Subject: Tracked bomb disposal robot for an airport police unit

Hello,

We fit out police and security sites, and our present customer is an airport. Its bomb unit needs a tracked, remotely driven disposal robot with an arm, a gripper and cameras, so that nobody has to walk up to a suspect bag. We expect to take 40 a year.

It must drive through 480 mm gaps between baggage belts, turn on the spot, reach 2.5 km/h, climb 10 degree ramps and clear 35 mm sills. Two officers lift it into a van, so 60 kg is the limit. It works outdoors in rain, from -10 to +40 °C.

The arm must take 5 kg from a trolley 500 mm high and 700 mm ahead of the tracks. We want the same load and reach to either side. The gripper must hold a 100 mm pipe. The arm must not sink when power fails. The operator needs to see ahead, behind and into the grip.

Some halls block radio, and control and pictures must still work there, 120 m from the operator. A mission lasts two hours at 150 W on average, from a 24 V supply, and charging must not mean opening the robot. A stop button on the outside must kill tracks and arm but leave the pictures on.

The site has approved certain 12 V units, which you will buy and build in: a command radio and a video transmitter, each 24 x 72 x 42 mm, and a certified tool control unit, 36 x 85 x 60 mm, whose output must reach tools on the arm. The operator's console and the tools are ours.

We aim at 55,000 euros each. We understand that you machine, fabricate, weld and assemble in house, and have outside suppliers for castings, forgings, extrusions, mouldings, printed parts, gears, springs, electronics and coatings.

Please send us a proposal.

Regards,
Project office

---

## What the site asks of the machine

- **Arm.** 5 kg at 500 mm height, 700 mm ahead of the tracks. This case sizes shoulder and head; the elbow works hardest when folded.
- **Turning on the spot.** Laden, I take 58 kg. With 585 mm of belt on the floor, belts 360 mm apart and friction of 0.7, each belt needs 0.7 x 58 x 9.81 x 0.585 / 4 / 0.36 = 162 N. A 10 degree ramp needs only 49 N a belt.
- **Ramp with the arm abeam.** The turret must hold the arm's moment times sin 10°.
- **Radio silence.** 120 m of line has to travel on the robot.

## Layout

The hull is a narrow tub between two 60 mm belts, 420 mm over all. The battery sits at the front, the turret near the middle, radios and line at the rear. The arm has a lower boom, a telescopic upper boom and a tilting head.

| Choice | Taken | Alternative | Why it loses |
|---|---|---|---|
| Shoulder | 2.1 kN screw actuator | geared rotary joint | About 120 N·m is needed. The head's size 20 gear gives 28, and a joint over four times as strong goes against the price aim |
| Elbow | two 1.2 kN actuators | one | At the shortest lever, 40 mm, one gives 48 N·m; about 61 is needed |
| Reach | 170 mm telescope | fixed tube of full length | The load would always hang 170 mm further out, which hurts most abeam |
| Line | 2 mm optical fibre | 5 mm copper cable | 150 m of copper fills 3.75 l; the spool winds 0.67 l |
| Hull | folded sheet, welded | die-cast tub | 40 a year do not pay for the die |

## Tracks that shift their footing

Each side has six 74 mm road wheels on a tube beam. The beam hangs on two parallel 157 mm links, and a screw actuator swings it 37 mm forward or 68 mm back. For work astern it goes back, so the support moves under the load. The hull drops 18 mm at the forward end.

The sprocket is an open cage of 14 rungs that push the belt's inner lugs, and mud falls out between them. A jack screw moves the idler by up to 22 mm and stretches the belt by 1%, to 400 N.

## An arm that holds without power

From shoulder to grip the arm reaches 422 + 359 + 427 = 1,208 mm at about 500 mm height, which is 843 mm ahead of the belts. I take head and gripper together at 4.5 kg, an estimate to be weighed.

| Axis | Needs | Has |
|---|---|---|
| Track | 162 N x 0.0565 m = 9 N·m | 12.5 N·m, 25 peak |
| Track shape | 185 N lift + 200 N scrub; 770 N with all weight on one belt | 1 kN |
| Turret | 120 x sin 10° = 21 N·m | 30 N·m |
| Shoulder, level | about 120 N·m | 2.1 kN x 128 mm = 270 N·m |
| Elbow, folded | 39 for the load + 22 = 61 N·m | 2 x 1.2 kN x 40 mm = 96 N·m |
| Telescope | about 480 N of guide friction | 650 N |
| Head tilt | 49 N x 0.427 m = 21 N·m, plus the head | 28 N·m, 45 peak |
| Wrist roll | 49 N x 0.1 m off centre = 5 N·m | 5 N·m, 8 peak |
| Camera pan, tilt | about 0.3 N·m | 1 N·m |

Screw actuators, worms and the telescope's lead screw hold the load. The tracks have spring brakes.

The turret turns on a crossed-roller ring. Its eight M5 screws on a 105 mm circle each see up to 4 x 120 / (8 x 0.105) = 570 N, and two ribs under the deck carry that out towards the hull's sides.

The elbow actuators pull on the overhung ends of a 12 mm pin: 1,200 N x 34 mm / 168 mm³ = 243 MPa. That calls for hardened 420 bar with a yield of 600 MPa. The shoulder pin is held close on both sides: 1,050 N x 15 mm / 374 mm³ = 42 MPa. 303 yields at about 240 MPa, and serves there.

## Holding a pipe

Two hooked jaws swing up to 39 degrees; a 100 mm pipe is held at 24. A nut on an M8 screw pushes them through links with 1,100 N, which leaves at least 170 N at the hooks. With rubber pads, 5 kg needs friction of only 49 / (2 x 170) = 0.14.

## Pieces and how they are made

At 40 a year I pay for one mould, the belt's. Nearly everything else comes from stock, sheet or a printer.

| Pieces | Material | Process | What it asks of the shape |
|---|---|---|---|
| Hull sides, belly | 5052 sheet | laser, bend, weld | bend radius of one thickness, open weld roots |
| Deck | 6061 plate | laser | flat, tapped |
| Belts | natural rubber on nylon ply | moulded | ply held by one edge |
| Wheel discs | acetal | turned | round, one centre screw |
| Beams, booms | 6061 tube | sawn, milled | stock sections |
| Cheeks, clamps, jaws, wrist | 6061 | milled | rounded pocket corners |
| Elbow, cross and tail pins | 420 | turned | ground diameter kept |
| Shoulder, elbow and link bushes | phosphor bronze | turned | bore 0.03 mm over, closed by the press |
| Turret gear, pinion | 7075, C45 | hobbed | 70 and 17 teeth, module 2 |
| Camera pods, gear cover, slot covers | PA12 | printed | thin shells |
| Boards | FR4 | etched, assembled | three drivers share one outline |

## Bought parts

These include gearmotors, actuators, bearings, slip rings, connectors, cameras, the approved radios and the tool control unit. The 24 V, 15 Ah pack holds 360 Wh.

## Leads, fibre and the stop circuit

Slip rings pass the turret, wrist and spool. A ribbed lead arches from the lower boom to the telescope's motor, and a coiled cord follows the telescope. The tool line has its own pair and a certified selector for five outlets on the arm.

The spool winds 0.92 m/s even when nearly empty, faster than the robot's 0.79 m/s. The stop button drops the drive contactor; cameras and radios stay on a separate 12 V supply.

## Assembly and service

1. Weld the tub; fit side rails, final drives, beams and belts.
2. Build slewing ring, turret drive and boards onto the deck, screw it down, and add the turret's cheeks and drum.
3. Fit battery and hatch, then lower boom, upper boom and head.
4. Add rear cases, spool tray, camera pods and masts.
5. Plug in the leads, and close the belly hatch, which later gives access to the hull's boards and the turret's drive.

## Check against the brief

| Target | Verdict |
|---|---|
| 480 mm gaps | Met: 420 mm, cameras facing ahead. Turned outward and tilted, they reach about 275 mm from the centreline, so the controller must face them ahead in a gap |
| 60 kg | Met by estimate: about 53 kg. My budget was 46.5 kg, so the first robot must be weighed |
| 2.5 km/h | Met: 2.8 km/h |
| Turn on the spot, 10° ramp | Met by calculation: 9 N·m to turn + 3 for the ramp = 12, of 12.5 and 25 peak |
| 35 mm sills | Clearance met: 42 mm under the hull with the beams forward, 60 as drawn. The climb onto a sill is to be tested; if the belts slip on its edge, the front wheels must stand higher |
| 5 kg, 700 mm ahead | Reach met, 843 mm (806 with the beams forward). Head tilt and wrist roll have little to spare: to be tested. Tilt leaves 7 N·m for the head, so its 4.5 kg may lie 0.16 m ahead of the axis at most: to be worked out first. Loads over 0.1 m off centre need a stronger roll motor |
| Same load and reach abeam | Met by calculation. The shoulder stands 7 mm behind the turret's axis, so full reach ends 1,208 - 7 - 210 = 991 mm beside the belts. At the 700 mm asked for, load and head (9.5 kg) hang 291 mm further in, and the centre of mass lies 205 - 9.5 x 291 / 58 = 157 mm out. At full reach the centre of mass would lie about 205 mm out, and the belt ends at 210. The controller stops the arm while the centre of mass is still 30 mm inside the belts' edges |
| 100 mm pipe | Met: held at 24 of 39 degrees |
| Arm holds without power | Met for lifting axes. Wrist roll relies on gear friction: to be tested, and given a brake if it creeps |
| Views | Met, one picture at a time: two cameras panning ±170°, three on the head, one of them aimed at the jaws |
| 120 m without radio | Met: 150 m of fibre |
| Two hours at 150 W | Met at the pack's rated capacity: 360 / 150 = 2.4 h. Aged to the usual 80% it gives 288 Wh, short of 300: it must be larger or be replaced sooner. At -10 °C to be tested against the same 300 Wh |
| Charging | Met: socket in the nose. Changing the pack means undoing six screws |
| Stop button | Met: it cuts the 24 V to tracks and arm, not the cameras' 12 V |
| Rain, -10 to +40 °C | To be tested; hatches have gaskets, and leads have glands, grommets or sealed plugs. The closed hull's heat at +40 °C is still to be calculated |
| Approved units | Met: radios in the side cases, tool unit in the long case, all 46 x 116 mm inside |
| 55,000 euros | Not costed. Catalogue actuators, sheet and stock sections, and a single mould serve it; suppliers' prices and shop hours must be added up before release |

The belts' front run is almost upright, so I promise no stairs.

design.py (build123d, millimetres) builds the pieces and their assembly, and ends with product, the parts list, where each made piece names the folder of its shop programs. Its other words: bodies: what moves as one, the first standing still; joins: how the copies of a body hold; joints: a tree, each at 0 in the pose drawn; loops: pins that close a linkage; couples: gears, screws, belts and cables; cables: drawn only; order: each copy with the way it comes from, and how far; show: about six seconds of the product at work; yearly: how many are made in a year; spec: the ratings, loads, sizes and flows of such a product; drives: what moves each axis; tools: tool points with their payload; harnesses: wires and cables with their ends, holds and runs, cut to length. Part 1 of 6:

FILE: design.py
"""Tracked bomb disposal robot: x to its right, y forward, z up.

Turned pieces stand on their own z axis. Plates and blocks are drawn about the pivot of the link that they belong to.
"""

import math
from contextlib import contextmanager

from build123d import *


# ---- Fits and threads
PLAY = 0.04  # off a pin that runs
TIGHT = 0.04  # on a piece that is pressed in
UNDER = 0.03  # off a hole that ground bar or a dowel is pressed into
CLOSE_IN = 0.03  # on the bore of a bronze bush; pressing it in takes this away again
SEAT, JOURNAL = 0.01, 0.006  # off a bearing's housing (N7), on its shaft (k5)
STOCK_PLAY = 0.3  # off a plug in the bore of a drawn tube
BOND_GAP = 0.15  # on a routed seat; retaining compound fills it, and holds a wheel's boss with 4 kN
END_PLAY = 0.2
ROOT_GAP = 0.5  # of a weld seam
LEAD_IN = 0.5
EDGE_BREAK = 0.3  # on cut edges that a hand meets; not drawn
PITCH = {2.5: 0.45, 3: 0.5, 4: 0.7, 5: 0.8, 6: 1.0, 8: 1.25}  # ISO 261 coarse
CLEAR = {3: 3.4, 4: 4.5, 5: 5.5, 6: 6.6, 8: 8.4}  # ISO 273
PORT_D = 12  # glands M12 x 1.5, panel sockets M12 x 0.75
GLAND_PITCH, SOCKET_PITCH = 1.5, 0.75
COUPLING_D = 14  # a plug's ring, M14 x 1
PLUG_L, ELBOW_H, ELBOW_L, TIE_MOUNT_H = 38, 29, 22, 5
BEARINGS = {"6000": (10, 15.1, 26, 8), "6004": (20, 27, 42, 12), "608": (8, 12.5, 22, 7),
            "6804": (20, 23.8, 32, 7), "6805": (25, 28.8, 37, 7)}  # ISO 15: bore, inner ring, outside, width

# ---- Hull
HULL_X, SIDE_T, FLANGE_X = 140, 4, 116
HULL_IN = HULL_X - SIDE_T
HULL_REAR, HULL_FRONT = -165, 555
DECK_Z, DECK_T = 245, 4
HULL_TOP = DECK_Z - DECK_T
GROUND_CLEAR = 60
KEEL = [(HULL_REAR, 207), (-30, GROUND_CLEAR), (500, GROUND_CLEAR), (HULL_FRONT, 130)]
BELLY_T, BELLY_Z = 3, 66
BELLY = [(-160, HULL_TOP), (-160, 210), (-28, BELLY_Z), (497, BELLY_Z), (550, 133), (550, HULL_TOP)]
ACCESS_X, ACCESS_Y, ACCESS_T = 108, (2, 400), 1.5  # opening in the belly
HATCH_T, APRON_T = 3, 1.5
ACCESS_LAP, GASKET_T, GASKET_GAP, SPACER_D = 15, 3, 2, 7  # closed-cell gaskets, squeezed down to stops at the screws
ACCESS_Z, HATCH_Z = BELLY_Z - GASKET_GAP, DECK_Z + GASKET_GAP
BATTERY, BATTERY_Y, BATTERY_Z = (176, 60, 145), 472, 92
BATTERY_STEP, BATTERY_FOOT = (32, 55), (140, 44)
SEAM_X = 127  # line of the deck screws
RAIL_T, RAIL_TOP, RAIL_FRONT = 5, 260, 415
HANDLE, HANDLE_X, HANDLE_D, LUG_T = (512, 280), 121, 14, 4
DECK_GLANDS = {"left pod": (35, 115), "left camera": (68, 122), "right pod": (66, 72), "right camera": (100, 115),
               "left case": (-100, 92), "right case": (100, 75), "long case": (84, 32)}
NOSE_Y, MASTER_AT, MASTER_D, CHARGE_AT = BELLY[-1][0], (-110, 170), 22, (108, 205)
CONTACTOR_AT, CONTACTOR_H = (-40, 130), 42
RIB_X, RIB_Y, RIB_H, RIB_T = 113, (38, 56), 45, 3  # from the turret's axis
RIB_CLIPS = {"battery front": (-45, 1), "battery rear": (-45, -1), "arm": (0, -1), "tool": (45, -1), "turret front": (85, 1), "turret rear": (85, -1)}
DECK_TIES = {"hull bus": (-84, 105, 90), "arm bus": (8, 125, 90), "turret motor": (35, 195, 0), "shape": (45, 165, 0), "spool motor": (-105, -45, 90)}
SIDE_GLAND = (265, 168)
MAIN_BOARD, MAIN_AT = (150, 100), (-30, 25)
DRIVER_BOARD, DRIVER_AT = (56, 76), (-84, 180)
INLET_Y, INLET_PEGS = -22, (3.85, 3.66)  # Micro-Fit 43045-1000: its pegs, from the middle of its holes
BOARD_T, BOARD_INSET, STANDOFF_H = 1.6, 4, 5

# ---- Running gear
WIDTH, BELT_W, BELT_T = 420, 60, 5
TRACK_X = (WIDTH - BELT_W) / 2
PLY_X, PLY_T = (3 - BELT_W / 2, BELT_W / 2), 1  # the mould holds the ply by one edge
CLEATS, CLEAT_H, CLEAT_W = 36, 8, (21, 14)
LUGS, LUG_H, LUG_W, LUG_X = 72, 8, (15, 10), 17.5
WHEELS, WHEEL_PITCH, WHEEL_D, WHEEL_W = 6, 117, 74, 10
WHEEL_Z = CLEAT_H + BELT_T + WHEEL_D / 2
WHEEL_YS = [k * WHEEL_PITCH for k in range(WHEELS)]
BOSS_D, BOSS_HALF, AXLE_D, AXLE_HALF = 32, 16, 10, 24
BEAM_W, BEAM_H, BEAM_WALL, BEAM_OVER = 25, 45, 2, 22
SPROCKET, SPROCKET_D, SPROCKET_T = (-62, 188), 108, 6
RUNGS, RUNG_W, RUNG_H, RUNG_R = 14, 7, 8, 49
TRACK_MOTOR_L, HUB_END = 122, 52
IDLER, TENSION_ANGLE, TENSION_ROD_D = (546, 227), 28, 12
TENSION_BLOCK_Y, TENSION_ROD_Y = (-134, -52), (-116, -23)  # from the idler
LINK_L, LINK_ANGLE, LINK_T, LINK_X, LINK_BUSH_D = 157, 18, 10, 153, 14
LINK_FEET = [(k * WHEEL_PITCH, 55) for k in (1.5, 3.5)]
LINK_HEADS = [(y - LINK_L * math.sin(math.radians(LINK_ANGLE)), z + LINK_L * math.cos(math.radians(LINK_ANGLE))) for y, z in LINK_FEET]
SHAPE_BASE, SHAPE_TIP, SHAPE_PIN_D = (55, 120), (548, 116), 10
SHAPE_RANGE = (-25, 15)
STUD_FOOT, LINK_BUSH_L = (44, 6), 16
LINK_STUD_D, LINK_HEAD_BUSH_D, LINK_BOSS_L, THRUST_T = 16, 20, 22, 2

# ---- Turret
TURRET_Y, TURRET_D, TURRET_TOP, TURRET_T, DRUM_T = 277, 250, 314, 6, 1.5
DRUM_SEAM, DRUM_LAP = 24, 6
RING_H, RING_OUTER_PCD, RING_INNER_PCD = 15, 105, 65  # eight M5 in each ring
TURRET_MODULE, TURRET_TEETH, TURRET_FACE = 2, (17, 70), 10
RING_D, RING_GAP_D, RING_BORE, RING_LIFT = 120, 86, 55, 1  # RU85 pattern; each ring stands 1 clear of what it turns against
GEAR_Z, GEAR_BORE = DECK_Z + RING_H + 2 * RING_LIFT, 20
HUB_H = TURRET_TOP - TURRET_T - GEAR_Z - TURRET_FACE
PINION_Y = TURRET_Y + TURRET_MODULE * sum(TURRET_TEETH) / 2
TURRET_PORT = (66, -72)
PLATE_SPINE_X, PLATE_POCKET_R, PLATE_FLOOR_T = 50, 110, 2  # pockets under the turret plate
CHEEK_X, CHEEK_T, CHEEK_R = 40, 10, 50
DOWEL_YS, DOWEL_D, DOWEL_L, DOWEL_FLOAT = (246, 355), 6, 16, 1  # the rear dowel stands in a hole, the front one floats along a slot
CHEEK_DOWELS = [(side * (CHEEK_X - CHEEK_T / 2), y) for side in (-1, 1) for y in DOWEL_YS]
SHOULDER, SHOULDER_PIN_D, LIFT_BASE = (270, 458), 16, (365, 343)
BLOCK_AT, BLOCK_X, BLOCK_AF, BLOCK_T = (297, 386), -86, 74, 28
REEL_AT, REEL_X, REEL_D, REEL_W, REEL_BORE, REEL_CORE = (280, 488), 58, 86, 62, 14, 38
WORM_CASE, WORM_H, WORM_OFFSET = 60, 40, 24
RING_ROTOR_D, RING_ROTOR_L, RING_BODY_L = 10, 34, 26  # capsule slip ring
SLEEVE_D, SLEEVE_L, SLEEVE_GRIP = 14, 5, 0.3  # a soft sleeve turns its rotor, gives with the runout and pulls off

# ---- Lower boom: y along it from the shoulder
BOOM_ANGLE, BOOM_RANGE = 35, (-7, 80)
BOOM_W, BOOM_H, BOOM_WALL, BOOM_TOP, BOOM_Y = 80, 60, 3, 18, (62, 416)
BOOM_MID = BOOM_TOP - BOOM_H / 2
FOOT_X, FOOT_R, FOOT_BUSH_D = 28, 25, 20
FOOT_END, FOOT_POCKET_X, FOOT_POCKET_L, FOOT_WALL = 102, 22, 36, 4  # its plug in the boom is hollow
CROSS_PIN, ELBOW, PIN_D, EAR_T = (395, -20), (412, 108), 12, 6
BOX_Y, BOX_TOP, BOX_BASE_T, TONGUE_Y, TONGUE_X = (60, 180), 52, 3, 26, 20
BOX_FLOOR = BOOM_TOP + BOX_BASE_T
BOX_PORT_Z, BOX_PORT_X, BOX_PORT_Y = 40, 24, 92
OUTLET, OUTLET_STEM, STEM_D, STEM_L = (26, 44), (8, 16), 7, 5
SELECTOR_X, SELECTOR_Y, SELECTOR_Z = 25, (106, 150), (-1, BOOM_TOP - BOOM_WALL)  # inside the boom
BOOM_GROMMET, BASE_GROMMET, GROMMET_D = (174, 7), (0, 167), 7
CAP_HOLDER_AT = (-53, 103)
BOOM_TIES = {"left tie": (-28, 275), "right tie": (24, 275), "nose tie": (16, 400)}

# ---- Upper boom: y along it from the elbow
UPPER_ANGLE, ELBOW_RANGE = -7, (-30, 40)
TAIL_PIN, FOLD_X = (-227, -12), 70
CROSS_PIN_HALF, TAIL_PIN_HALF = 2 * FOLD_X - BOOM_W / 2 - EAR_T, FOLD_X + 7 + END_PLAY
CRADLE_X, CRADLE_T, ELBOW_BUSH_D = 30, 6, 16
TUBE_Z, OUTER_D, INNER_D, TUBE_WALL = 40, 55, 45, 2.5
OUTER_Y, INNER_Y = (-265, 20), (-100, 197)
SADDLE_YS, SADDLE_W, SADDLE_X, CLAMP_X, CLAMP_GAP = (-166, -37), 22, 47, 39, 1
OVAL_R, OVAL_REAR, OVAL_WALL, GEAR_PLATE_T = 43, -313, 2.5, 10
REACH_RANGE, KEY_Y, KEY_D = (-125, 45), -108, 6
NUT_D, NUT_PITCH = 16, 1.5  # the lead nut screws into the piston
REACH_TEETH, REACH_LEAD = (54, 36), 2  # module 1, Tr10x2
REACH_MOTOR_X = sum(REACH_TEETH) / 2
HEAD_BLOCK_X, HEAD_BLOCK_Y, SLIT, BRACKET_T = 28, (152, INNER_Y[1]), 5.5, 8
OUTRIGGER_Y = sum(HEAD_BLOCK_Y) / 2

# ---- Head: y ahead from the tilt axis
TILT_Y, HEAD_ANGLE, TILT_RANGE = 312, -10, (-90, 90)
CARRIER_X = (-21, -16)
HEAD_BOX_Y, HEAD_BOX_Z, HEAD_BOX_H = (50, 162), (-30, 42), 32
ZOOM, ZOOM_L, HOOD_L, ZOOM_AT = 60, 200, 25, (-14, 66)
WRIST_AT, WRIST_DROOP, WRIST_X, WRIST_L = (92, -66), -10, 32, 40
WRIST_TEETH = (24, 48)  # module 1
WRIST_MOTOR_Z = -sum(WRIST_TEETH) / 2
BARREL_D, PALM_Y, FORK_X = 50, 165, (10.2, 16)
JAW_PIVOT, JAW_LEVER, JAW_LINK, NUT_PIN_Z = (66, 14), 26, 38, 12
JAW_L, JAW_T, JAW_SHUT, JAW_OPEN, JAW_SWING = 134, 12, 100, 25, 39
JAW_W, JAW_WEB, JAW_FLANK, JAW_TIP, JAW_HOOK, PAD_T = 32, 6, 50, 18, 30, 3
SMALL_MOTOR_D, SMALL_MOTOR_L, SMALL_SHAFT_D = 32, 72, 6
JAW_CAMERA_AT = (2, -12)

# ---- Pods and cameras
CASE, CASE_WALL, CAP_T = (50, 120), 2, 6
POD_X, POD_Y, POD_TILT_Z = 146, -13, 440
CASE_Y, CASE_Z, CASE_PORT_Z, CASE_GLAND_Z = -37, (285, 388), 356, 352
LID_T, LID_GAP, CASE_FOOT_Y, CASE_FOOT_W = 2, 1, 50, 15
SIDE_COVER_HALF, SIDE_COVER_Z = 52, (296, 336)
CASE_RIM = CASE_Z[1] - LID_T - LID_GAP
STOP_AT, STOP_D, STOP_DEPTH = (0, 358), 16, 22  # on the outer wall of the right case
POD_HALF, POD_R, POD_WALL, POD_DROP, POD_PORT_Z = 40, 31, 3, 46, -29
YOKE_X, YOKE_TOP, YOKE_T = 45, 37, 2
PAN_RANGE, POD_TILT_RANGE = (-170, 170), (-90, 60)
SERVO, HORN_H = (20, 34, 26), 6
CAMERA, CAMERA_L, CAMERA_BACK, CAMERA_X, CAMERA_Y = 45, 88, 18, 22, -13
LAMP_BOX, LAMP_X, LAMP_Y = (38, 56, 44), 25, -3

# ---- Rear deck
BAR, BAR_D, BAR_X = (-190, 244), 20, 170
POST, POST_X, POST_Z, ANTENNA_X, DISC_T = 20, 145, (264, 457), 126, 4
TRAY_Z, TRAY_T, TRAY_CLAMP_XS = 263, 4, (-55, 78)
TRAY_FEET = [(-85, -40), (25, -40)]
SPOOL_AT, SPOOL_D, SPOOL_Z, SPOOL_H, SPOOL_T, CORE_D = (-40, -103), 144, 272, 92, 2, 84
CORE_BORE, CORE_FLOOR, CORE_WINDOW, CORE_WINDOW_Z = 70, 20, (9, 15), 74
SPOOL_TEETH, GUIDE_TEETH, WINDER_TEETH, SPOOL_FACE = 140, 40, 20, 5  # module 1
GUIDE_ANGLE, WINDER_ANGLE, FIBRE_D = -71, -12, 2
GUARD_Y, GUARD_T, GUARD_POST_XS = -27, 3, (-102, 48)
LONG_CASE_X, LONG_CASE_Y = 84, (-186, -24)
TOGGLES = [(-12, back) for back in (16, 36, 56)]
GUIDE_X, GUIDE_Y, GUIDE_H, GUIDE_WALL, GUIDE_TOP_T = 27, (-22, 10), 112, 5, 4  # about the traverse's shaft
EYE_X, EYE_Z, EYE_SHANK_D, CARRIAGE_Y, CARRIAGE_Z = -12, 93, 10, (-25, 9), (-6, 10)
CASE_COVER_Y, CASE_COVER_Z = (-94, -32), (305, 350)
COLUMN_AT, COLUMN, COLUMN_TOP, FUNNEL_AT = (30, -200), 22, 386, (52, -212)
SPRING_D, SPRING_WIRE, SPRING_Z = 15, 3, (404, 482)
STALK_D, STALK_BORE, STALK_L = 18, 14, 88
FUNNEL_D, FUNNEL_H, FUNNEL_HOLE, FUNNEL_LIP_R = 56, 34, 11, 10
MAST_D, MAST_Z, RADOME_D, RADOME_Z = 12, (480, 640), 58, (678, 752)
TOW_Z, TOW_T, HITCH_AT, HOOK_X = 228, 6, (28, -215), 118

# ======================================================================== features
CUT = Mode.SUBTRACT
SKETCH_PLANE = {"X": Plane.YZ, "Y": Plane.XZ, "Z": Plane.XY}


def spot(axis, at, level):
    """The point at that level along an axis; at gives the two other coordinates."""
    a, b = at
    return Vector({"X": (level, a, b), "Y": (a, level, b), "Z": (a, b, level)}[axis])


def way(name):
    return spot(name[1], (0, 0), 1 if name[0] == "+" else -1)


def facing(name, point, turn=0):
    """A place whose z axis points the named way."""
    return Plane(point, x_dir=(0, 1, 0) if name[1] == "X" else (1, 0, 0), z_dir=way(name)).location * Rot(Z=turn)


def polar(radius, angle, centre=(0, 0)):
    return centre[0] + radius * math.cos(math.radians(angle)), centre[1] + radius * math.sin(math.radians(angle))


def circle_of(count, pcd, start=0, centre=(0, 0)):
    return [polar(pcd / 2, start + 360 * k / count, centre) for k in range(count)]


def grid(xs, ys):
    return [(x, y) for x in xs for y in ys]


def both(half, middle=0):
    return middle - half, middle + half


def outline(*corners):
    """A sketch through (a, b) corners; a third number rounds that corner."""
    face = Face(Wire.make_polygon([c[:2] for c in corners]))
    for a, b, *radius in corners:
        if radius and radius[0]:
            face = face.fillet_2d(radius[0], [face.vertices().sort_by_distance((a, b, 0))[0]])
    return face


def taut(circles):
    """The wire that lies taut round (a, b, radius) circles, given anticlockwise."""
    pairs = list(zip(circles, circles[1:] + circles[:1]))
    normals = [math.degrees(math.atan2(q[1] - p[1], q[0] - p[0]) - math.acos((p[2] - q[2]) / math.dist(p[:2], q[:2]))) for p, q in pairs]
    edges = []
    for (p, q), leave, onward in zip(pairs, normals, normals[1:] + normals[:1]):
        wrapped = (onward - leave) % 360
        edges.append(Edge.make_line(polar(p[2], leave, p), polar(q[2], leave, q)))
        edges.append(Edge.make_three_point_arc(*(polar(q[2], leave + wrapped * k / 2, q) for k in range(3))))
    return Wire(edges)


def lobes(*circles):
    return Face(taut(list(circles)))


def slab(sketch, axis, span, mode=Mode.ADD):
    """Extrudes a sketch along an axis, between two levels."""
    start = Pos(spot(axis, (0, 0), min(span))) * (SKETCH_PLANE[axis].location * sketch)
    extrude(start, amount=abs(span[1] - span[0]), dir=way("+" + axis), mode=mode)


def block(x, y, z, r=0, about="Z", mode=Mode.ADD):
    """A block between pairs of levels; r rounds its edges along one axis."""
    (a, b), span = {"X": ((y, z), x), "Y": ((x, z), y), "Z": ((x, y), z)}[about]
    slab(outline((a[0], b[0], r), (a[1], b[0], r), (a[1], b[1], r), (a[0], b[1], r)), about, span, mode)


def boss(d, axis, span, *places, mode=Mode.ADD):
    slab(Sketch([Pos(*at) * Face(Wire.make_circle(d / 2)) for at in places or [(0, 0)]]), axis, span, mode)


def bore(d, axis, span, *places):
    boss(d, axis, span, *places, mode=CUT)


def turned(*rows, edge=LEAD_IN, at=Location(), mode=Mode.ADD):
    """Revolves (diameter, z) corners, given anticlockwise; square outside corners get a chamfer."""
    points, corners = [Vector(d / 2, 0, z) for d, z in rows], []
    for before, here, after in zip(points[-1:] + points, points, points[1:] + points[:1]):
        come, go = here - before, after - here
        square = come.normalized().cross(go.normalized()).Y < -0.999
        if edge and square and here.X > 0 and min(come.length, go.length) > 2.8 * edge:
            corners += [here - come.normalized() * edge, here + go.normalized() * edge]
        else:
            corners.append(here)
    revolve(at * Face(Wire.make_polygon(corners)), Axis.Z.located(at), mode=mode)


def ring(outside, inside, span, edge=LEAD_IN):
    turned((inside, span[0]), (outside, span[0]), (outside, span[1]), (inside, span[1]), edge=edge)


def box_tube(x, y, z, wall, along):
    """A stock box section."""
    block(x, y, z, wall, along)
    inner = [span if name == along else (span[0] + wall, span[1] - wall) for name, span in zip("XYZ", (x, y, z))]
    block(*inner, mode=CUT)


def folded(points, t):
    """The section of a sheet whose outside runs anticlockwise through the points, bent at a radius of one thickness."""
    line = [Vector(p) for p in points]
    left = [(b - a).normalized().rotate(Axis.Z, 90) for a, b in zip(line, line[1:])]
    inside = [p + (m + n) * (t / (1 + m.dot(n))) for p, m, n in zip(line, left[:1] + left, left + left[-1:])]
    bent = [0] + [1] * (len(line) - 2) + [0]
    return outline(*[(p.X, p.Y, 2 * t * k) for p, k in zip(line, bent)], *[(p.X, p.Y, t * k) for p, k in zip(inside, bent)][::-1])


def spur(module, teeth):
    """Involute teeth of 20 degrees, with backlash; one tooth stands on the x axis."""
    pitch_r, pressure = module * teeth / 2, math.radians(20)
    base_r, root_r, tip_r = pitch_r * math.cos(pressure), pitch_r - 1.25 * module, pitch_r + module

    def half_tooth(r):
        roll = math.acos(min(base_r / r, 1))
        return math.degrees((math.pi / 2 - 0.08) / teeth + math.tan(pressure) - pressure - math.tan(roll) + roll)

    start_r = max(base_r, root_r)
    radii, edges = (start_r, (start_r + tip_r) / 2, tip_r), []
    for k in range(teeth):
        middle = 360 * k / teeth
        up, down = ([polar(r, middle + s * half_tooth(r)) for r in radii] for s in (-1, 1))
        feet = [polar(root_r, middle + s * half_tooth(start_r)) for s in (-1, 1)]
        edges += [Edge.make_three_point_arc(*up), Edge.make_line(up[2], down[2]), Edge.make_three_point_arc(*down),
                  Edge.make_line(feet[1], polar(root_r, middle + 360 / teeth - half_tooth(start_r)))]
        if base_r > root_r:
            edges += [Edge.make_line(feet[0], up[0]), Edge.make_line(feet[1], down[0])]
    return Face(Wire.combine(edges)[0])


def tapped(d, depth, at):
    """A tapped hole down the z axis of a place, with the tap drill's run-out."""
    core, floor = d - PITCH[d], depth + 2 * PITCH[d]
    turned((0, -floor - 0.3 * core), (core, -floor), (core, -depth), (d, -depth), (d, 0), (0, 0), edge=0, at=at, mode=CUT)


def drilled(d, depth, at):
    """A blind hole down the z axis of a place, with the drill's point."""
    turned((0, -depth - 0.3 * d), (d, -depth), (d, 0), (0, 0), edge=0, at=at, mode=CUT)


class Screws:
    """A pattern of like screws: heads face one way and bear at a level, and the shanks clamp a grip."""

    def __init__(self, head, d, length, grip, out, level, points):
        self.head, self.d, self.length, self.grip = head, d, length, grip
        self.name = f"{head} M{d}x{length}"
        self.places = [facing(out, spot(out[1], at, level)) for at in points]
        self.out, self.level, self.points = out, level, points

    def and_opposite(self):
        out = ("-" if self.out[0] == "+" else "+") + self.out[1]
        self.places += [facing(out, spot(out[1], at, -self.level)) for at in self.points]
        return self

    def all_round(self, count, start=0):
        self.places = [Rot(Z=start + 360 * k / count) * place for k in range(count) for place in self.places]
        return self

    def clear(self, frame=Location()):
        """Cuts the clearance holes."""
        hole, sink = CLEAR[self.d], 2.25 * self.d
        mouth = [(hole, (hole - sink) / 2), (sink, 0)] if self.head == "Countersunk screw" else [(hole, 0)]
        for place in self.places:
            turned((0, -self.grip - 1), (hole, -self.grip - 1), *mouth, (0, 0), edge=0, at=frame * place, mode=CUT)

    def tap(self, frame=Location()):
        """Cuts the tapped holes."""
        for place in self.places:
            tapped(self.d, self.length - self.grip + 2 * PITCH[self.d], frame * place * Pos(Z=-self.grip))


# ======================================================================== screw patterns
# Screws without a lock nut are set with thread locker, but for the knobs and those of the hatches; it is not drawn
CAP, BUTTON, SUNK, SET, FLANGE, KNOB, WING = "Cap screw", "Button screw", "Countersunk screw", "Set screw", "Flange bolt", "Star knob", "Wing screw"


def board_holes(size):
    middle = [0] if size == MAIN_BOARD else []
    return grid([*both(size[0] / 2 - BOARD_INSET), *middle], both(size[1] / 2 - BOARD_INSET))


def pin_bolts(half, d=6):
    return Screws(FLANGE, d, 12, 0, "+Z", half, [(0, 0)]).and_opposite()


DECK_SCREWS = Screws(BUTTON, 4, 10, DECK_T, "+Z", DECK_Z, grid(both(SEAM_X), (-145, 90, 165, *both(48, TURRET_Y), 412, 538)))
ACCESS_SCREWS = Screws(BUTTON, 3, 8, ACCESS_T + GASKET_GAP, "-Z", ACCESS_Z - ACCESS_T,
                       grid(both(ACCESS_X + 8), range(11, 392, 76)) + grid(both(40), (ACCESS_Y[0] - 8, ACCESS_Y[1] + 8)))
HATCH_SCREWS = Screws(BUTTON, 4, 12, HATCH_T + GASKET_GAP, "+Z", HATCH_Z + HATCH_T, grid((-80, 0, 80), [431]) + grid((-104, 0, 104), [539]))
RAIL_SCREWS = Screws(BUTTON, 4, 10, RAIL_T, "+X", HULL_X + RAIL_T, grid((-135, 45, 250, 400), [222])).and_opposite()
LUG_SCREWS = Screws(CAP, 4, 8, LUG_T, "+Z", DECK_Z + LUG_T, grid(both(110), (448, 466)))
HANDLE_SCREWS = Screws(BUTTON, 5, 12, LUG_T, "+X", HANDLE_X + LUG_T, [HANDLE]).and_opposite()
DRIVE_SCREWS = Screws(BUTTON, 5, 16, 5 + SIDE_T, "+Z", 5, circle_of(4, 68, 45))
CAGE_SCREWS = Screws(SUNK, 3, 12, SPROCKET_T, "-Z", 0, circle_of(RUNGS // 2, 2 * RUNG_R))
SPROCKET_BOLT = Screws(FLANGE, 6, 16, 2, "+Z", HUB_END + 2, [(0, 0)])
WHEEL_SCREWS = Screws(BUTTON, 4, 10, 4, "+Z", AXLE_HALF + 4, [(0, 0)]).and_opposite()
CLEVIS_SCREWS = Screws(BUTTON, 5, 55, BEAM_H, "-Z", WHEEL_Z - BEAM_H / 2, grid([0], both(7, SHAPE_TIP[0])))
STUD_SCREWS = Screws(BUTTON, 5, 10, SIDE_T, "-Z", -SIDE_T, circle_of(3, STUD_FOOT[0] - 12))
LINK_BOLT = Screws(FLANGE, 8, 12, 2, "+Z", LINK_X - HULL_X + LINK_BOSS_L + 3 * END_PLAY + 2, [(0, 0)])
STUD_BOLT = Screws(FLANGE, 6, 12, 0, "+Z", 56.4, [(0, 0)])
TENSION_SCREWS = Screws(CAP, 6, 16, SIDE_T, "-X", HULL_IN - TRACK_X, [(-122, 0), (-64, 0)])
JACK_SCREW = Screws(SET, 6, 45, 0, "-Y", TENSION_ROD_Y[0] - 45, [(0, 0)])  # 22 of travel with its lock nut on: 15 to tension the belt, 7 for wear
TENSION_LOCK = Screws(SET, 6, 8, 0, "+X", TENSION_ROD_D / 2 - 1 + 8, [(-66, 0)])
RING_HOLES = circle_of(8, RING_OUTER_PCD, 22.5)
RING_SCREWS = Screws(CAP, 5, 16, DECK_T + RING_LIFT, "-Z", -DECK_T, [at for at in RING_HOLES if abs(at[1]) < RIB_Y[0]])
RING_RIB_SCREWS = Screws(CAP, 5, 20, RIB_T + DECK_T + RING_LIFT, "-Z", -DECK_T - RIB_T, [at for at in RING_HOLES if abs(at[1]) > RIB_Y[0]])
RIB_SCREWS = Screws(BUTTON, 4, 6, RIB_T, "-Z", -DECK_T - RIB_T, grid((*both(68), *both(102)), both(48.5)))
CONTACTOR_SCREWS = Screws(BUTTON, 4, 6, 2, "-Z", HULL_TOP - 2, grid(both(24, CONTACTOR_AT[0]), [CONTACTOR_AT[1]]))
HUB_SCREWS = Screws(CAP, 5, 30, 12 + TURRET_FACE + RING_LIFT, "+Z", 12, circle_of(8, RING_INNER_PCD, 22.5))
PLATE_SCREWS = Screws(CAP, 6, 16, TURRET_T, "+Z", 0, circle_of(4, RING_INNER_PCD, 45))
DRUM_SCREWS = Screws(BUTTON, 3, 8, DRUM_T, "+X", TURRET_D / 2, [(0, -TURRET_T / 2)]).all_round(6)
CHEEK_SCREWS = Screws(CAP, 6, 20, TURRET_T, "-Z", TURRET_TOP - TURRET_T, grid(both(CHEEK_X - CHEEK_T / 2), (232, 325, 373)))
WEB_SCREWS = Screws(SUNK, 4, 20, CHEEK_T, "+X", CHEEK_X, [(236, 350), (236, 395)]).and_opposite()
WORM_SCREWS = Screws(CAP, 5, 12, DECK_T, "+Z", DECK_T, grid(both(22), both(22)))
PINION_LOCK = Screws(SET, 4, 6, 0, "-X", -12, [(0, -6)])
SLIP_RING_SCREWS = Screws(BUTTON, 3, 6, 2, "-Z", -2, circle_of(3, 32, 90))
BLOCK_SCREWS = Screws(SUNK, 5, 20, 10, "+Z", (-BLOCK_X - CHEEK_X) / 2 + 10, [(0, 0)]).and_opposite()
REEL_SCREW = Screws(SUNK, 6, 20, CHEEK_T, "-Z", CHEEK_X - CHEEK_T - REEL_X, [(0, 0)])
REEL_FLANGE_SCREWS = Screws(SUNK, 3, 10, 3, "+Z", REEL_W / 2, circle_of(3, REEL_CORE - 9)).and_opposite()
REEL_BOLT = Screws(FLANGE, 8, 12, 0, "+Z", REEL_W + END_PLAY, [(0, 0)])
FOOT_SCREWS = Screws(SUNK, 4, 12, BOOM_WALL, "+X", BOOM_W / 2, grid((70, 83, 96), both(20, BOOM_MID))).and_opposite()
EAR_SCREWS = Screws(BUTTON, 5, 16, EAR_T + BOOM_WALL, "+X", BOOM_W / 2 + EAR_T, [(372, -28), (372, 4), (405, 4)]).and_opposite()
BOX_SCREWS = Screws(SUNK, 3, 10, BOX_BASE_T, "-Z", BOOM_TOP, grid(both(35), (BOX_Y[0] + 5, BOX_Y[1] - 5)))
BASE_SCREWS = Screws(BUTTON, 3, 6, BOX_BASE_T, "+Z", BOX_FLOOR, grid(both(8), (188, 200)))
OUTLET_SCREWS = Screws(BUTTON, 3, 5, 2, "+Z", 2, [(-9, 18), (9, -18)])
SELECTOR_SCREWS = Screws(SUNK, 3, 8, BOOM_WALL, "+Z", BOOM_TOP, grid(both(16), [sum(SELECTOR_Y) / 2]))
SADDLE_SCREWS = Screws(SUNK, 5, 16, CRADLE_T, "+X", CRADLE_X + CRADLE_T, [(0, 2)]).and_opposite()
CLAMP_KNOB = Screws(KNOB, 6, 20, 10, "+Z", TUBE_Z + 9.5, [(-CLAMP_X, 0)])
CLAMP_SCREW = Screws(CAP, 6, 20, 10, "+Z", TUBE_Z + 9.5, [(CLAMP_X, 0)])
SPIGOT_SCREWS = Screws(BUTTON, 4, 10, TUBE_WALL, "+Z", OUTER_D / 2, [(0, 10)]).and_opposite()
BUSH_SCREWS = Screws(CAP, 2.5, 4, 0, "+Y", OUTER_D / 2, [(0, -10)]).and_opposite()  # in the tube's wall; their ends peg the guide bush
OVAL_SCREWS = Screws(CAP, 4, 10, OVAL_WALL + END_PLAY, "+Z", OVAL_R, grid((0, REACH_MOTOR_X), [-GEAR_PLATE_T / 2])).and_opposite()
GEAR_LOCK = Screws(SET, 4, 6, 0, "+X", SMALL_SHAFT_D / 2 - 0.5 + 6, [(0, 4)])
SCREW_GEAR_LOCK = Screws(SET, 4, 6, 0, "+X", 3.5 + 6, [(0, 5)])
WRIST_GEAR_LOCK = Screws(SET, 4, 8, 0, "+X", 16, [(0, 4)])
WRIST_PLUG = Screws(SET, 5, 6, 0, "-X", -WRIST_X, [(16, 0)])
NUT_LOCK = Screws(SET, 4, 12, 0, "-X", -20, [(0, -8)])
PISTON_SCREWS = Screws(SUNK, 4, 12, TUBE_WALL, "+Y", INNER_D / 2, [(0, 11)]).and_opposite()  # their heads run inside the outer tube
PINCH_SCREWS = Screws(CAP, 5, 30, 17.5, "-X", -16, grid(both(11.5, OUTRIGGER_Y), [74.5]))
BRACKET_SCREWS = Screws(CAP, 5, 16, BRACKET_T, "+X", HEAD_BLOCK_X + BRACKET_T, grid(both(13.5, OUTRIGGER_Y), both(20, TUBE_Z)))
OUTRIGGER_SCREWS = Screws(BUTTON, 3, 10, 5, "-Z", 8, grid(both(21), [OUTRIGGER_Y]))
TILT_SCREWS = Screws(CAP, 5, 16, BRACKET_T, "+X", HEAD_BLOCK_X + BRACKET_T, grid(both(22, TILT_Y), both(22, TUBE_Z)))
CARRIER_SCREWS = Screws(SUNK, 5, 12, 5, "-X", CARRIER_X[0], circle_of(4, 28, 45))
HEAD_BOX_SCREWS = Screws(CAP, 3, 35, HEAD_BOX_H - 1, "+X", CARRIER_X[1] + HEAD_BOX_H - 1,
                         grid((HEAD_BOX_Y[0] + 5, HEAD_BOX_Y[1] - 5), (HEAD_BOX_Z[0] + 5, HEAD_BOX_Z[1] - 5)))
WRIST_SCREWS = Screws(CAP, 5, 12, 5, "+X", WRIST_X + 5, [(31, 18), (31, -34), (15, -34)])
WRIST_COVER_SCREWS = Screws(BUTTON, 3, 10, 4, "-Y", -4, grid(both(26), (26, -34)))
PALM_SCREWS = Screws(BUTTON, 3, 8, 3, "+X", BARREL_D / 2, [(-5, 0)]).and_opposite()
CAMERA_SCREW_YS = (8, 20)
CAMERA_LID_SCREWS = Screws(BUTTON, 3, 4, 1, "+Z", CAMERA / 2 + 1, grid(both(CAMERA / 2 - 5), both(28, CAMERA_L / 2)))
LID_SCREWS = Screws(BUTTON, 4, 5, 0, "+Z", CAP_T / 2 + 1 + LID_GAP + LID_T, grid(both(17), [-53]))  # they blank the holes for an accessory
CAP_SCREWS = Screws(BUTTON, 3, 8, CASE_WALL, "+X", CASE[0] / 2, grid(both(42), [0])).and_opposite()
CASE_SCREWS = Screws(CAP, 5, 55, CASE_Z[0] + CAP_T - HULL_TOP, "+Z", CASE_Z[0] + CAP_T, grid(both(SEAM_X + 1), both(CASE_FOOT_Y, CASE_Y)))
CASE_FOOT_SCREWS = Screws(CAP, 5, 16, CAP_T, "+Z", CAP_T / 2, grid([8], both(CASE_FOOT_Y)))
CASE_COVER_SCREWS = Screws(BUTTON, 3, 5, 1.5, "-X", LONG_CASE_X - CASE[0] / 2 - 1.5, grid(both(26, sum(CASE_COVER_Y) / 2), both(17.5, sum(CASE_COVER_Z) / 2)))
SIDE_COVER_SCREWS = Screws(BUTTON, 3, 5, 1.5, "+X", CASE[0] / 2 + 1.5, grid((0, *both(SIDE_COVER_HALF - 5)), both(15, sum(SIDE_COVER_Z) / 2)))
RADIO_SCREWS = Screws(BUTTON, 3, 10, CAP_T, "-Z", -CAP_T / 2, grid([4], both(25)))
PAN_SCREWS = Screws(CAP, 3, 12, 4 + 3, "-Z", CAP_T / 2, grid(both(5), [POD_Y - CASE_Y]))
SERVO_SCREWS = Screws(BUTTON, 3, 8, POD_WALL, "+Z", POD_WALL, grid(both(5), [18]))
YOKE_SCREWS = Screws(BUTTON, 3, 6, YOKE_T, "+X", YOKE_X, grid([0], both(5)))
LAMP_SCREWS = Screws(BUTTON, 3, 6, YOKE_T, "-Z", -YOKE_T, grid([0], both(24.5)))
POD_COVER_HOLES = grid(both(33), [-38])
POST_SCREWS = Screws(WING, 5, 25, BAR_X - POST_X - POST / 2, "+X", BAR_X, grid([BAR[0]], (274, 294))).and_opposite()
BLOCK_RAIL_SCREWS = Screws(CAP, 5, 30, BAR_X - HULL_X - RAIL_T, "+X", BAR_X, [(BAR[0] + 20, BAR[1])]).and_opposite()
DISC_SCREWS = Screws(BUTTON, 4, 12, DISC_T, "+Z", DISC_T, grid([0], both(5)))
BAR_LOCK = Screws(SET, 5, 6, 0, "-Y", -BAR_D / 2 - 6, [(0, 0)])
TRAY_SCREWS = Screws(SUNK, 4, 12, TRAY_T, "+Z", TRAY_Z - BAR[1], [(0, 17)])
TRAY_FOOT_SCREWS = Screws(BUTTON, 4, 22, TRAY_Z - DECK_Z, "+Z", TRAY_Z, TRAY_FEET)
TOW_SCREWS = Screws(CAP, 4, 12, TOW_T, "-Z", TOW_Z - TOW_T - BAR[1], grid(both(6), [17]))
HITCH_SCREW = Screws(CAP, 6, 16, 10, "+Z", TOW_Z + 10, [HITCH_AT])
UNDER_TRAY = TRAY_Z - TRAY_T
STUB_SCREWS = Screws(BUTTON, 3, 10, 2 + TRAY_T, "-Z", -2, SLIP_RING_SCREWS.points)
GUIDE_CHEEK_XS = both(GUIDE_X - GUIDE_WALL / 2)
GUIDE_SCREWS = Screws(SUNK, 3, 10, TRAY_T, "-Z", -TRAY_T, grid(GUIDE_CHEEK_XS, (-9, 5)))
GUIDE_TOP_SCREWS = Screws(SUNK, 3, 10, GUIDE_TOP_T, "+Z", GUIDE_H + GUIDE_TOP_T, grid(GUIDE_CHEEK_XS, (GUIDE_Y[0] + 4, GUIDE_Y[1] - 4)))
GUIDE_SILL_SCREWS = Screws(BUTTON, 3, 6, 1.5, "-Y", GUIDE_Y[0] - 1.5, grid(GUIDE_CHEEK_XS, [4]))
COLUMN_SCREW = Screws(SUNK, 5, 16, TRAY_T, "-Z", UNDER_TRAY, [COLUMN_AT])
GUARD_POST_SCREWS = Screws(SUNK, 4, 12, TRAY_T, "-Z", UNDER_TRAY, grid(GUARD_POST_XS, [GUARD_Y - 5]))
GUARD_SCREWS = Screws(BUTTON, 4, 12, GUARD_T, "+Y", GUARD_Y + GUARD_T, grid(GUARD_POST_XS, (290, 322)))
TOOL_UNIT_SCREWS = Screws(SUNK, 4, 12, TRAY_T + CASE_WALL, "-Z", UNDER_TRAY, grid([LONG_CASE_X], (-150, -90)))
SOCKET_BLOCK_SCREW = Screws(SUNK, 6, 20, 12, "+Z", COLUMN_TOP + 12, [COLUMN_AT])
SPOOL_TOP_SCREWS = Screws(BUTTON, 3, 16, 10, "+Z", SPOOL_H + 10, circle_of(3, CORE_D - 7, 60))
SPOOL_FOOT_SCREWS = Screws(SUNK, 3, 16, SPOOL_T + SPOOL_FACE, "-Z", -SPOOL_T - SPOOL_FACE, SPOOL_TOP_SCREWS.points)
CONVERTER_SCREWS = Screws(BUTTON, 3, 8, 2, "+Z", CORE_FLOOR + 2, grid((13, 24), [-16]))
WINDER_LOCK = Screws(SET, 3, 4, 0, "+X", SMALL_SHAFT_D / 2 - 0.5 + 4, [(0, 9)])
STALK_LOCK = Screws(CAP, 4, 8, 0, "-Y", FUNNEL_AT[1] - STALK_BORE / 2 - 8, [(FUNNEL_AT[0], COLUMN_TOP + 6)])


def motor_screws(grip):
    """Into the face of a 32 mm gearmotor, through a wall."""
    return Screws(SUNK, 3, {4: 8, 10: 16, 16: 20}[grip], grip, "+Z", grip, [(0, -13), (0, 13)])


def camera_screws(side, plate):
    """Through a plate and the floor of a camera's case, into the module."""
    return Screws(BUTTON, 3, 8 if plate < 4 else 12, plate + CASE_WALL, "-Z", -side / 2 - plate, grid([0], CAMERA_SCREW_YS))


def back_screws(side):
    return Screws(BUTTON, 3, 6, CASE_WALL, "+X", side / 2, [(4, -12)]).and_opposite()


# ======================================================================== frames
SIDES = {"left": -1, "right": 1}
TURRET = Pos(0, TURRET_Y, 0)
LOWER = Pos(0, *SHOULDER) * Rot(X=BOOM_ANGLE)
UPPER = LOWER * Pos(0, *ELBOW) * Rot(X=UPPER_ANGLE - BOOM_ANGLE)
GEARBOX = UPPER * Pos(0, OUTER_Y[0], TUBE_Z)
HEAD = UPPER * Pos(0, TILT_Y, TUBE_Z) * Rot(X=HEAD_ANGLE - UPPER_ANGLE)
WRIST_ON_HEAD = Pos(CARRIER_X[0] - WRIST_X, *WRIST_AT) * Rot(X=WRIST_DROOP)
WRIST = HEAD * WRIST_ON_HEAD
PALM = WRIST * Pos(Y=PALM_Y)
CAMERA_ON_HEAD = Pos(CARRIER_X[0] - CAMERA / 2, -60, 0) * Rot(Y=-90)
ZOOM_ON_HEAD = Pos(CARRIER_X[0] - ZOOM / 2, *ZOOM_AT) * Rot(Y=-90)
HEAD_PORTS = {name: facing(out, (CARRIER_X[1] + 21, y, HEAD_BOX_Z[out == "+Z"]))
              for name, out, y in (("bus", "-Z", 72), ("roll", "-Z", 100), ("jaw", "-Z", 124), ("head camera", "+Z", 72), ("zoom camera", "+Z", 94))}
DRIVER_ON_HEAD = facing("+X", (CARRIER_X[1], 114, sum(HEAD_BOX_Z) / 2), -90)
DRIVER_ON_BOOM = Pos(0, 118, BOX_FLOOR)
DRIVER_ON_DECK = facing("-Z", (*DRIVER_AT, HULL_TOP), 180)
MAIN_ON_DECK = facing("-Z", (*MAIN_AT, HULL_TOP), 180)
TURRET_MOTOR = Pos(0, PINION_Y, HULL_TOP) * Rot(Z=180)
TURRET_SLIP_RING = TURRET * Pos(Z=HULL_TOP)
SPOOL_SLIP_RING = Pos(*SPOOL_AT, UNDER_TRAY)
GUIDE = Pos(*polar((SPOOL_TEETH + GUIDE_TEETH) / 2, GUIDE_ANGLE, SPOOL_AT), TRAY_Z)
WINDER_AT = polar((SPOOL_TEETH + WINDER_TEETH) / 2, WINDER_ANGLE, SPOOL_AT)
WINDER = Pos(*WINDER_AT, UNDER_TRAY)
WRIST_SLIP_RING = facing("+Y", (0, -4, 0), 180)
WRIST_MOTOR = facing("+Y", (0, -4, WRIST_MOTOR_Z), 90)
REACH_MOTOR = facing("-Y", (REACH_MOTOR_X, 0, 0))
JAW_MOTOR = facing("+Y", (0, -10, 0))
PAN_SERVO = facing("-Z", (0, 0, POD_WALL - POD_DROP), 90)
TILT_SERVO = facing("+X", (POD_HALF - POD_WALL, 0, 0), -90)
LONG_CASE = facing("-Y", (LONG_CASE_X, LONG_CASE_Y[1], TRAY_Z + CASE[1] / 2))
STOP_BUTTON = facing("+X", (POD_X + CASE[0] / 2, CASE_Y + STOP_AT[0], STOP_AT[1]))
OUTLETS_ON_BOOM = [Pos(-6, y, BOOM_TOP) for y in (240, 295)]
OUTLETS_ON_BASE = [Pos(x, 135, BOX_FLOOR) for x in both(54)]
OUTLET_ON_BOX = Pos(0, 54, BOX_TOP)
JAW_CAMERA = HEAD * facing("+Y", spot("Y", JAW_CAMERA_AT, HEAD_BOX_Y[1]))
TOOL = PALM * Pos(Y=JAW_PIVOT[0] + JAW_L - JAW_TIP - JAW_FLANK / 2)  # the middle of the hooks


def across(side, x, at):
    """A place on one side of the robot whose z axis points outboard."""
    return facing("+X" if side > 0 else "-X", (side * x, *at))


def aimed(base, tip):
    """A place at base whose y axis points to tip."""
    return Pos(base) * Rot(X=math.degrees(math.atan2(tip.Z - base.Z, tip.Y - base.Y)))


def on(frame, *point):
    return (frame * Pos(*point)).position


def toward(frame, name):
    return on(frame, *way(name)) - frame.position


def lengths(base, tip, pivot, angles):
    """An actuator's shortest, drawn and longest length, as its tip swings about a pivot."""
    return sorted((pivot + (tip - pivot).rotate(Axis.X, angle) - base).length for angle in (*angles, 0))


SHOULDER_RANGE = [angle - BOOM_ANGLE for angle in BOOM_RANGE]
RAM_ENDS = {"Shape": (Vector(0, *SHAPE_BASE), Vector(0, *SHAPE_TIP)),
            "Lift": (Vector(0, *LIFT_BASE), on(LOWER, 0, *CROSS_PIN)),
            "Fold": (on(LOWER, 0, *CROSS_PIN), on(UPPER, 0, *TAIL_PIN))}
STROKES = {"Shape": lengths(*RAM_ENDS["Shape"], Vector(0, *SHAPE_TIP) + Vector(0, *LINK_HEADS[0]) - Vector(0, *LINK_FEET[0]), SHAPE_RANGE),
           "Lift": lengths(*RAM_ENDS["Lift"], LOWER.position, SHOULDER_RANGE),
           "Fold": lengths(*RAM_ENDS["Fold"], UPPER.position, ELBOW_RANGE)}


def nut_y(opening):
    """Where the gripper's nut stands when each jaw is so many degrees open."""
    y, z = polar(JAW_LEVER, JAW_SHUT + opening, JAW_PIVOT)
    return y - math.sqrt(JAW_LINK ** 2 - (z - NUT_PIN_Z) ** 2)


def tensioner(side):
    return Pos(side * TRACK_X, *IDLER) * Rot(X=TENSION_ANGLE) * Rot(Y=0 if side > 0 else 180)


# ======================================================================== hull
def bearing_seat(size):
    return BEARINGS[size][2] - SEAT, BEARINGS[size][3]


def standoff_holes(size, frame):
    for at in board_holes(size):
        tapped(3, 6, frame * Pos(*at))


def make_right_hull_side():
    with BuildPart() as side:
        slab(folded([(HULL_X, GROUND_CLEAR), (HULL_X, HULL_TOP), (FLANGE_X, HULL_TOP)], SIDE_T), "Y", (HULL_REAR, HULL_FRONT))
        slab(outline((HULL_REAR, DECK_Z), *[(y, z, 12) for y, z in KEEL], (HULL_FRONT, DECK_Z)), "X", (0, WIDTH), Mode.INTERSECT)
        wall = (HULL_IN, HULL_X)
        bore(50.2, "X", wall, SPROCKET)  # drive housing's spigot
        bore(PORT_D, "X", wall, SIDE_GLAND)
        DRIVE_SCREWS.clear(across(1, HULL_X, SPROCKET))
        for at in (SHAPE_BASE, *LINK_HEADS):
            STUD_SCREWS.clear(across(1, HULL_X, at))
        TENSION_SCREWS.clear(tensioner(1))
        for screws in (RAIL_SCREWS, DECK_SCREWS, CASE_SCREWS):
            screws.tap()
    return side.part


def make_left_hull_side():
    return mirror(make_right_hull_side(), Plane.YZ)


def make_belly():
    toe, under = FLANGE_X - ROOT_GAP, HULL_TOP - SIDE_T - ROOT_GAP
    notch = [(toe, DECK_Z, 0), (toe, under, 0), (HULL_IN, under, SIDE_T), (HULL_IN, BELLY_Z, 0), (HULL_X, BELLY_Z, 0), (HULL_X, DECK_Z, 0)]
    with BuildPart() as belly:
        slab(folded(BELLY, BELLY_T), "X", both(HULL_IN))
        for side in SIDES.values():  # the notches follow the sides' flanges, so that the seams shut the tub up to the deck
            slab(outline(*[(side * x, z, r) for x, z, r in notch]), "Y", (HULL_REAR, HULL_FRONT), CUT)
        block(both(ACCESS_X), ACCESS_Y, (BELLY_Z, BELLY_Z + BELLY_T), 15, mode=CUT)
        bore(MASTER_D + 0.5, "Y", (NOSE_Y - BELLY_T, NOSE_Y), MASTER_AT)
        bore(PORT_D, "Y", (NOSE_Y - BELLY_T, NOSE_Y), CHARGE_AT)
        ACCESS_SCREWS.tap()
    return belly.part

def over_access(thick):
    block(both(ACCESS_X + ACCESS_LAP), (ACCESS_Y[0] - ACCESS_LAP, ACCESS_Y[1] + ACCESS_LAP), thick, 12)


def over_battery(thick):
    half = [(98, 424, 4), (98, 480, 3), (118, 480, 3), (118, 550, 4)]
    slab(outline(*half, *[(-x, y, r) for x, y, r in half[::-1]]), "Z", thick)


def battery_opening(thick, ahead=0):
    rear, front = both(BATTERY[1] / 2 + 3, BATTERY_Y)
    block(both(BATTERY[0] / 2 + 3), (rear, front + ahead), thick, 5, mode=CUT)


def make_belly_hatch():
    with BuildPart() as hatch:
        over_access((ACCESS_Z - ACCESS_T, ACCESS_Z))
        ACCESS_SCREWS.clear()
    return hatch.part


def make_belly_gasket():
    thick = (ACCESS_Z, ACCESS_Z + GASKET_T)
    with BuildPart() as gasket:
        over_access(thick)
        block(both(ACCESS_X), ACCESS_Y, thick, 15, mode=CUT)
        bore(SPACER_D - 0.5, "Z", thick, *ACCESS_SCREWS.points)
    return gasket.part


def make_deck():
    thick = (HULL_TOP, DECK_Z)
    with BuildPart() as deck:
        block(both(HULL_X - 1), (HULL_REAR, HULL_FRONT), thick, 6)
        battery_opening(thick)
        bore(PORT_D, "Z", thick, *DECK_GLANDS.values())
        bore(RING_ROTOR_D + 4, "Z", thick, (0, TURRET_Y))
        bore(18, "Z", thick, (0, PINION_Y))
        bore(28, "Z", thick, SPOOL_AT)  # grommet round the spool's slip ring
        bore(38, "Z", thick, WINDER_AT)  # and round its motor
        DECK_SCREWS.clear()
        CASE_SCREWS.clear()
        for screws in (RING_SCREWS, RING_RIB_SCREWS):
            screws.clear(TURRET * Pos(Z=DECK_Z))
        RIB_SCREWS.tap(TURRET * Pos(Z=DECK_Z))
        WORM_SCREWS.clear(TURRET_MOTOR)
        for screws in (HATCH_SCREWS, LUG_SCREWS, TRAY_FOOT_SCREWS, CONTACTOR_SCREWS):
            screws.tap()
        SLIP_RING_SCREWS.tap(TURRET_SLIP_RING)
        standoff_holes(MAIN_BOARD, MAIN_ON_DECK)
        standoff_holes(DRIVER_BOARD, DRIVER_ON_DECK)
    return deck.part


def make_deck_rib():
    """Two of them carry the arm's moment from the slewing ring's screws out to the hull's sides."""
    (web, toe), top, low = RIB_Y, -DECK_T, -DECK_T - RIB_H
    with BuildPart() as rib:
        slab(folded([(toe, top), (web, top), (web, low)], RIB_T), "X", both(RIB_X))
        RING_RIB_SCREWS.clear()
        RIB_SCREWS.clear()
    return rib.part


def make_battery_hatch():
    with BuildPart() as hatch:
        over_battery((HATCH_Z, HATCH_Z + HATCH_T))
        HATCH_SCREWS.clear()
    return hatch.part


def make_battery_gasket():
    thick = (HATCH_Z - GASKET_T, HATCH_Z)
    with BuildPart() as gasket:
        over_battery(thick)
        battery_opening(thick, ahead=26)
        bore(SPACER_D - 0.5, "Z", thick, *HATCH_SCREWS.points)
    return gasket.part


def make_apron():
    thick = (DECK_Z, DECK_Z + APRON_T)
    with BuildPart() as apron:
        block(both(121), (TURRET_Y + 20, 404), thick, 3)
        bore(TURRET_D - 16, "Z", thick, (0, TURRET_Y))
    return apron.part


def make_battery_tray():
    t, leg = 3, 22
    under = BATTERY_Z - t
    with BuildPart() as tray:
        slab(folded([(-HULL_IN, under + leg), (-HULL_IN, under), (HULL_IN, under), (HULL_IN, under + leg)], t), "Y", both(35, BATTERY_Y))
        block(both(BATTERY_FOOT[0] / 2), both(BATTERY_FOOT[1] / 2, BATTERY_Y), (under, BATTERY_Z), 6, mode=CUT)  # takes the pack's foot
    return tray.part


def make_battery_pad():  # squeezed by 2 on the pack's handle, which takes about 50 N
    with BuildPart() as pad:
        block(both(50), both(6), (0, HATCH_Z - BATTERY_Z - BATTERY[2] + 2), 2)
    return pad.part


def make_side_rail():
    low, tab, y, z = 234, 213, *BAR
    tabs = [corner for at, _ in RAIL_SCREWS.points[1:3] for corner in ((at - 22, low, 6), (at - 10, tab, 5), (at + 10, tab, 5), (at + 22, low, 6))]
    thick = (HULL_X, HULL_X + RAIL_T)
    with BuildPart() as rail:
        slab(outline((y - 18, RAIL_TOP, 6), (y - 18, 222, 8), (y + 10, 206, 8), (-122, tab, 5), (-108, low, 6), *tabs,
                     (378, low, 6), (390, tab, 5), (RAIL_FRONT, tab, 5), (RAIL_FRONT, RAIL_TOP, 14)), "X", thick)
        bore(BAR_D + 0.2, "X", thick, BAR)
        RAIL_SCREWS.clear()
        BLOCK_RAIL_SCREWS.tap()
    return rail.part


def make_right_handle_lug():
    y, z = HANDLE
    outside = HANDLE_X + LUG_T
    with BuildPart() as lug:
        slab(folded([(102, DECK_Z), (outside, DECK_Z), (outside, z + 20)], LUG_T), "Y", (430, y + 20))
        slab(outline((440, DECK_Z), (476, DECK_Z), (476, DECK_Z + 14, 6), (y + 11, z - 10, 6), (y + 11, z + 11, 9), (y - 8, z + 11, 9),
                     (440, DECK_Z + 16, 4)), "X", (0, HULL_X), Mode.INTERSECT)
        LUG_SCREWS.clear()
        HANDLE_SCREWS.clear()
    return lug.part


def make_left_handle_lug():
    return mirror(make_right_handle_lug(), Plane.YZ)


def make_front_rail():
    with BuildPart() as rail:
        ring(HANDLE_D, 0, both(HANDLE_X), edge=0)
        HANDLE_SCREWS.tap(across(1, 0, HANDLE).inverse())
    return rail.part


def bare_board(size, inlet=False):
    with BuildPart() as board:
        block(both(size[0] / 2), both(size[1] / 2), (0, BOARD_T))
        bore(3.2, "Z", (0, BOARD_T), *board_holes(size))
        if inlet:
            bore(3, "Z", (0, BOARD_T), *grid(both(INLET_PEGS[0]), [INLET_Y - INLET_PEGS[1]]))
    return board.part


def make_main_board():
    return bare_board(MAIN_BOARD)


def make_hull_driver():
    return bare_board(DRIVER_BOARD, inlet=True)


def make_boom_driver():
    return bare_board(DRIVER_BOARD, inlet=True)


def make_head_driver():
    return bare_board(DRIVER_BOARD)


# ======================================================================== running gear
def belt_line(out):
    """The belt's path, so far outside the wheels' rims."""
    r = WHEEL_D / 2 + out
    return taut([(WHEEL_YS[0], WHEEL_Z, r), (WHEEL_YS[-1], WHEEL_Z, r), (*IDLER, r), (*SPROCKET, SPROCKET_D / 2 + out)])


def belt_stations(count):
    """Even places along the belt's cords: x runs along them, y points inward."""
    cords = belt_line(BELT_T / 2)
    return [Plane(cords.position_at(k / count), x_dir=cords.tangent_at(k / count), z_dir=(0, 0, 1)).location for k in range(count)]


def belt_ply(mode=Mode.ADD):
    inner, outer = both(PLY_T / 2, BELT_T / 2)
    slab(Face(belt_line(outer), [belt_line(inner)]), "X", PLY_X, mode)


def make_belt_ply():
    with BuildPart() as ply:
        belt_ply()
    return ply.part


def make_belt():
    """Moulded over its cord ply, and drawn slack. The jack screw stretches it by 1%, to 400 N: the lugs then have the rungs' pitch."""

    def tooth(widths, height):
        root, tip = widths
        return outline((-root / 2, 0), (root / 2, 0), (tip / 2, height), (-tip / 2, height))

    with BuildPart() as belt:
        slab(Face(belt_line(BELT_T), [belt_line(0)]), "X", both(BELT_W / 2))
        cleat, lug = tooth(CLEAT_W, -BELT_T / 2 - CLEAT_H), tooth(LUG_W, BELT_T / 2 + LUG_H)
        slab(Sketch([at * cleat for at in belt_stations(CLEATS)]), "X", both(BELT_W / 2))
        slab(Sketch([at * lug for at in belt_stations(LUGS)]), "X", both(LUG_X))
        belt_ply(CUT)
    return belt.part


def make_drive_housing():
    seat, _ = bearing_seat("6004")
    with BuildPart() as housing:
        turned((seat, -SIDE_T), (50, -SIDE_T), (50, 0), (80, 0), (80, 5), (50, 5), (50, 34), (30, 34), (30, 26), (seat, 26))
        DRIVE_SCREWS.clear()
    return housing.part


def make_drive_shaft():
    with BuildPart() as shaft:
        turned((12, 0), (25, 0), (25, 2), (20 + JOURNAL, 2), (20 + JOURNAL, 35), (16 - PLAY, 35),
               (16 - PLAY, HUB_END - END_PLAY), (0, HUB_END - END_PLAY), (0, 22), (12, 22))
        block((0, 7.8), both(2), (0, 17), mode=CUT)  # DIN 6885 keyway, 4 wide
        block((5, 8), both(2.5), (35.5, HUB_END + 4), 2.4, "X", mode=CUT)  # DIN 6885 keyseat, 5 wide
        SPROCKET_BOLT.tap()
    return shaft.part


def make_sprocket_hub():
    t = SPROCKET_T
    with BuildPart() as hub:
        turned((54, 0), (SPROCKET_D, 0), (SPROCKET_D, t), (60, t), (60, 30), (30, 30), (30, 42), (16, 42), (16, 25), (54, 25))
        block((0, 10.3), both(2.5), (25, 42), mode=CUT)  # DIN 6885 keyway, 5 wide
        CAGE_SCREWS.clear()
    return hub.part


def make_sprocket_cage():
    """The outer rim with the rungs that push the belt's lugs; mud falls out between them."""
    inner, outer, foot, head = 2 * RUNG_R - RUNG_H, 2 * RUNG_R + RUNG_H, SPROCKET_T, BELT_W - SPROCKET_T
    with BuildPart() as cage:
        ring(SPROCKET_D, 76, (head, BELT_W), edge=0)
        chamfer(cage.edges().group_by(Axis.Z)[-1], 1)
        with BuildSketch(Plane.XY.offset(foot)):
            with PolarLocations(RUNG_R, RUNGS):
                Rectangle(2 * RUNG_H, RUNG_W)
            Circle(outer / 2, mode=Mode.INTERSECT)
            Circle(inner / 2, mode=CUT)
        extrude(amount=head - foot)
        CAGE_SCREWS.tap()
    return cage.part


def make_wheel_disc():
    inner, outer = BOSS_HALF + 2, BOSS_HALF + 2 + WHEEL_W
    with BuildPart() as disc:
        turned((AXLE_D + 0.1, BOSS_HALF), (14.5, BOSS_HALF), (14.5, inner), (WHEEL_D, inner), (WHEEL_D, outer - 2), (WHEEL_D - 8, outer - 2),
               (WHEEL_D - 8, outer), (0, outer), (0, AXLE_HALF), (AXLE_D + 0.1, AXLE_HALF), edge=0)
        WHEEL_SCREWS.clear()
    return disc.part


def make_wheel_axle():
    with BuildPart() as axle:
        ring(AXLE_D + JOURNAL, 0, both(AXLE_HALF))
        WHEEL_SCREWS.tap()
    return axle.part
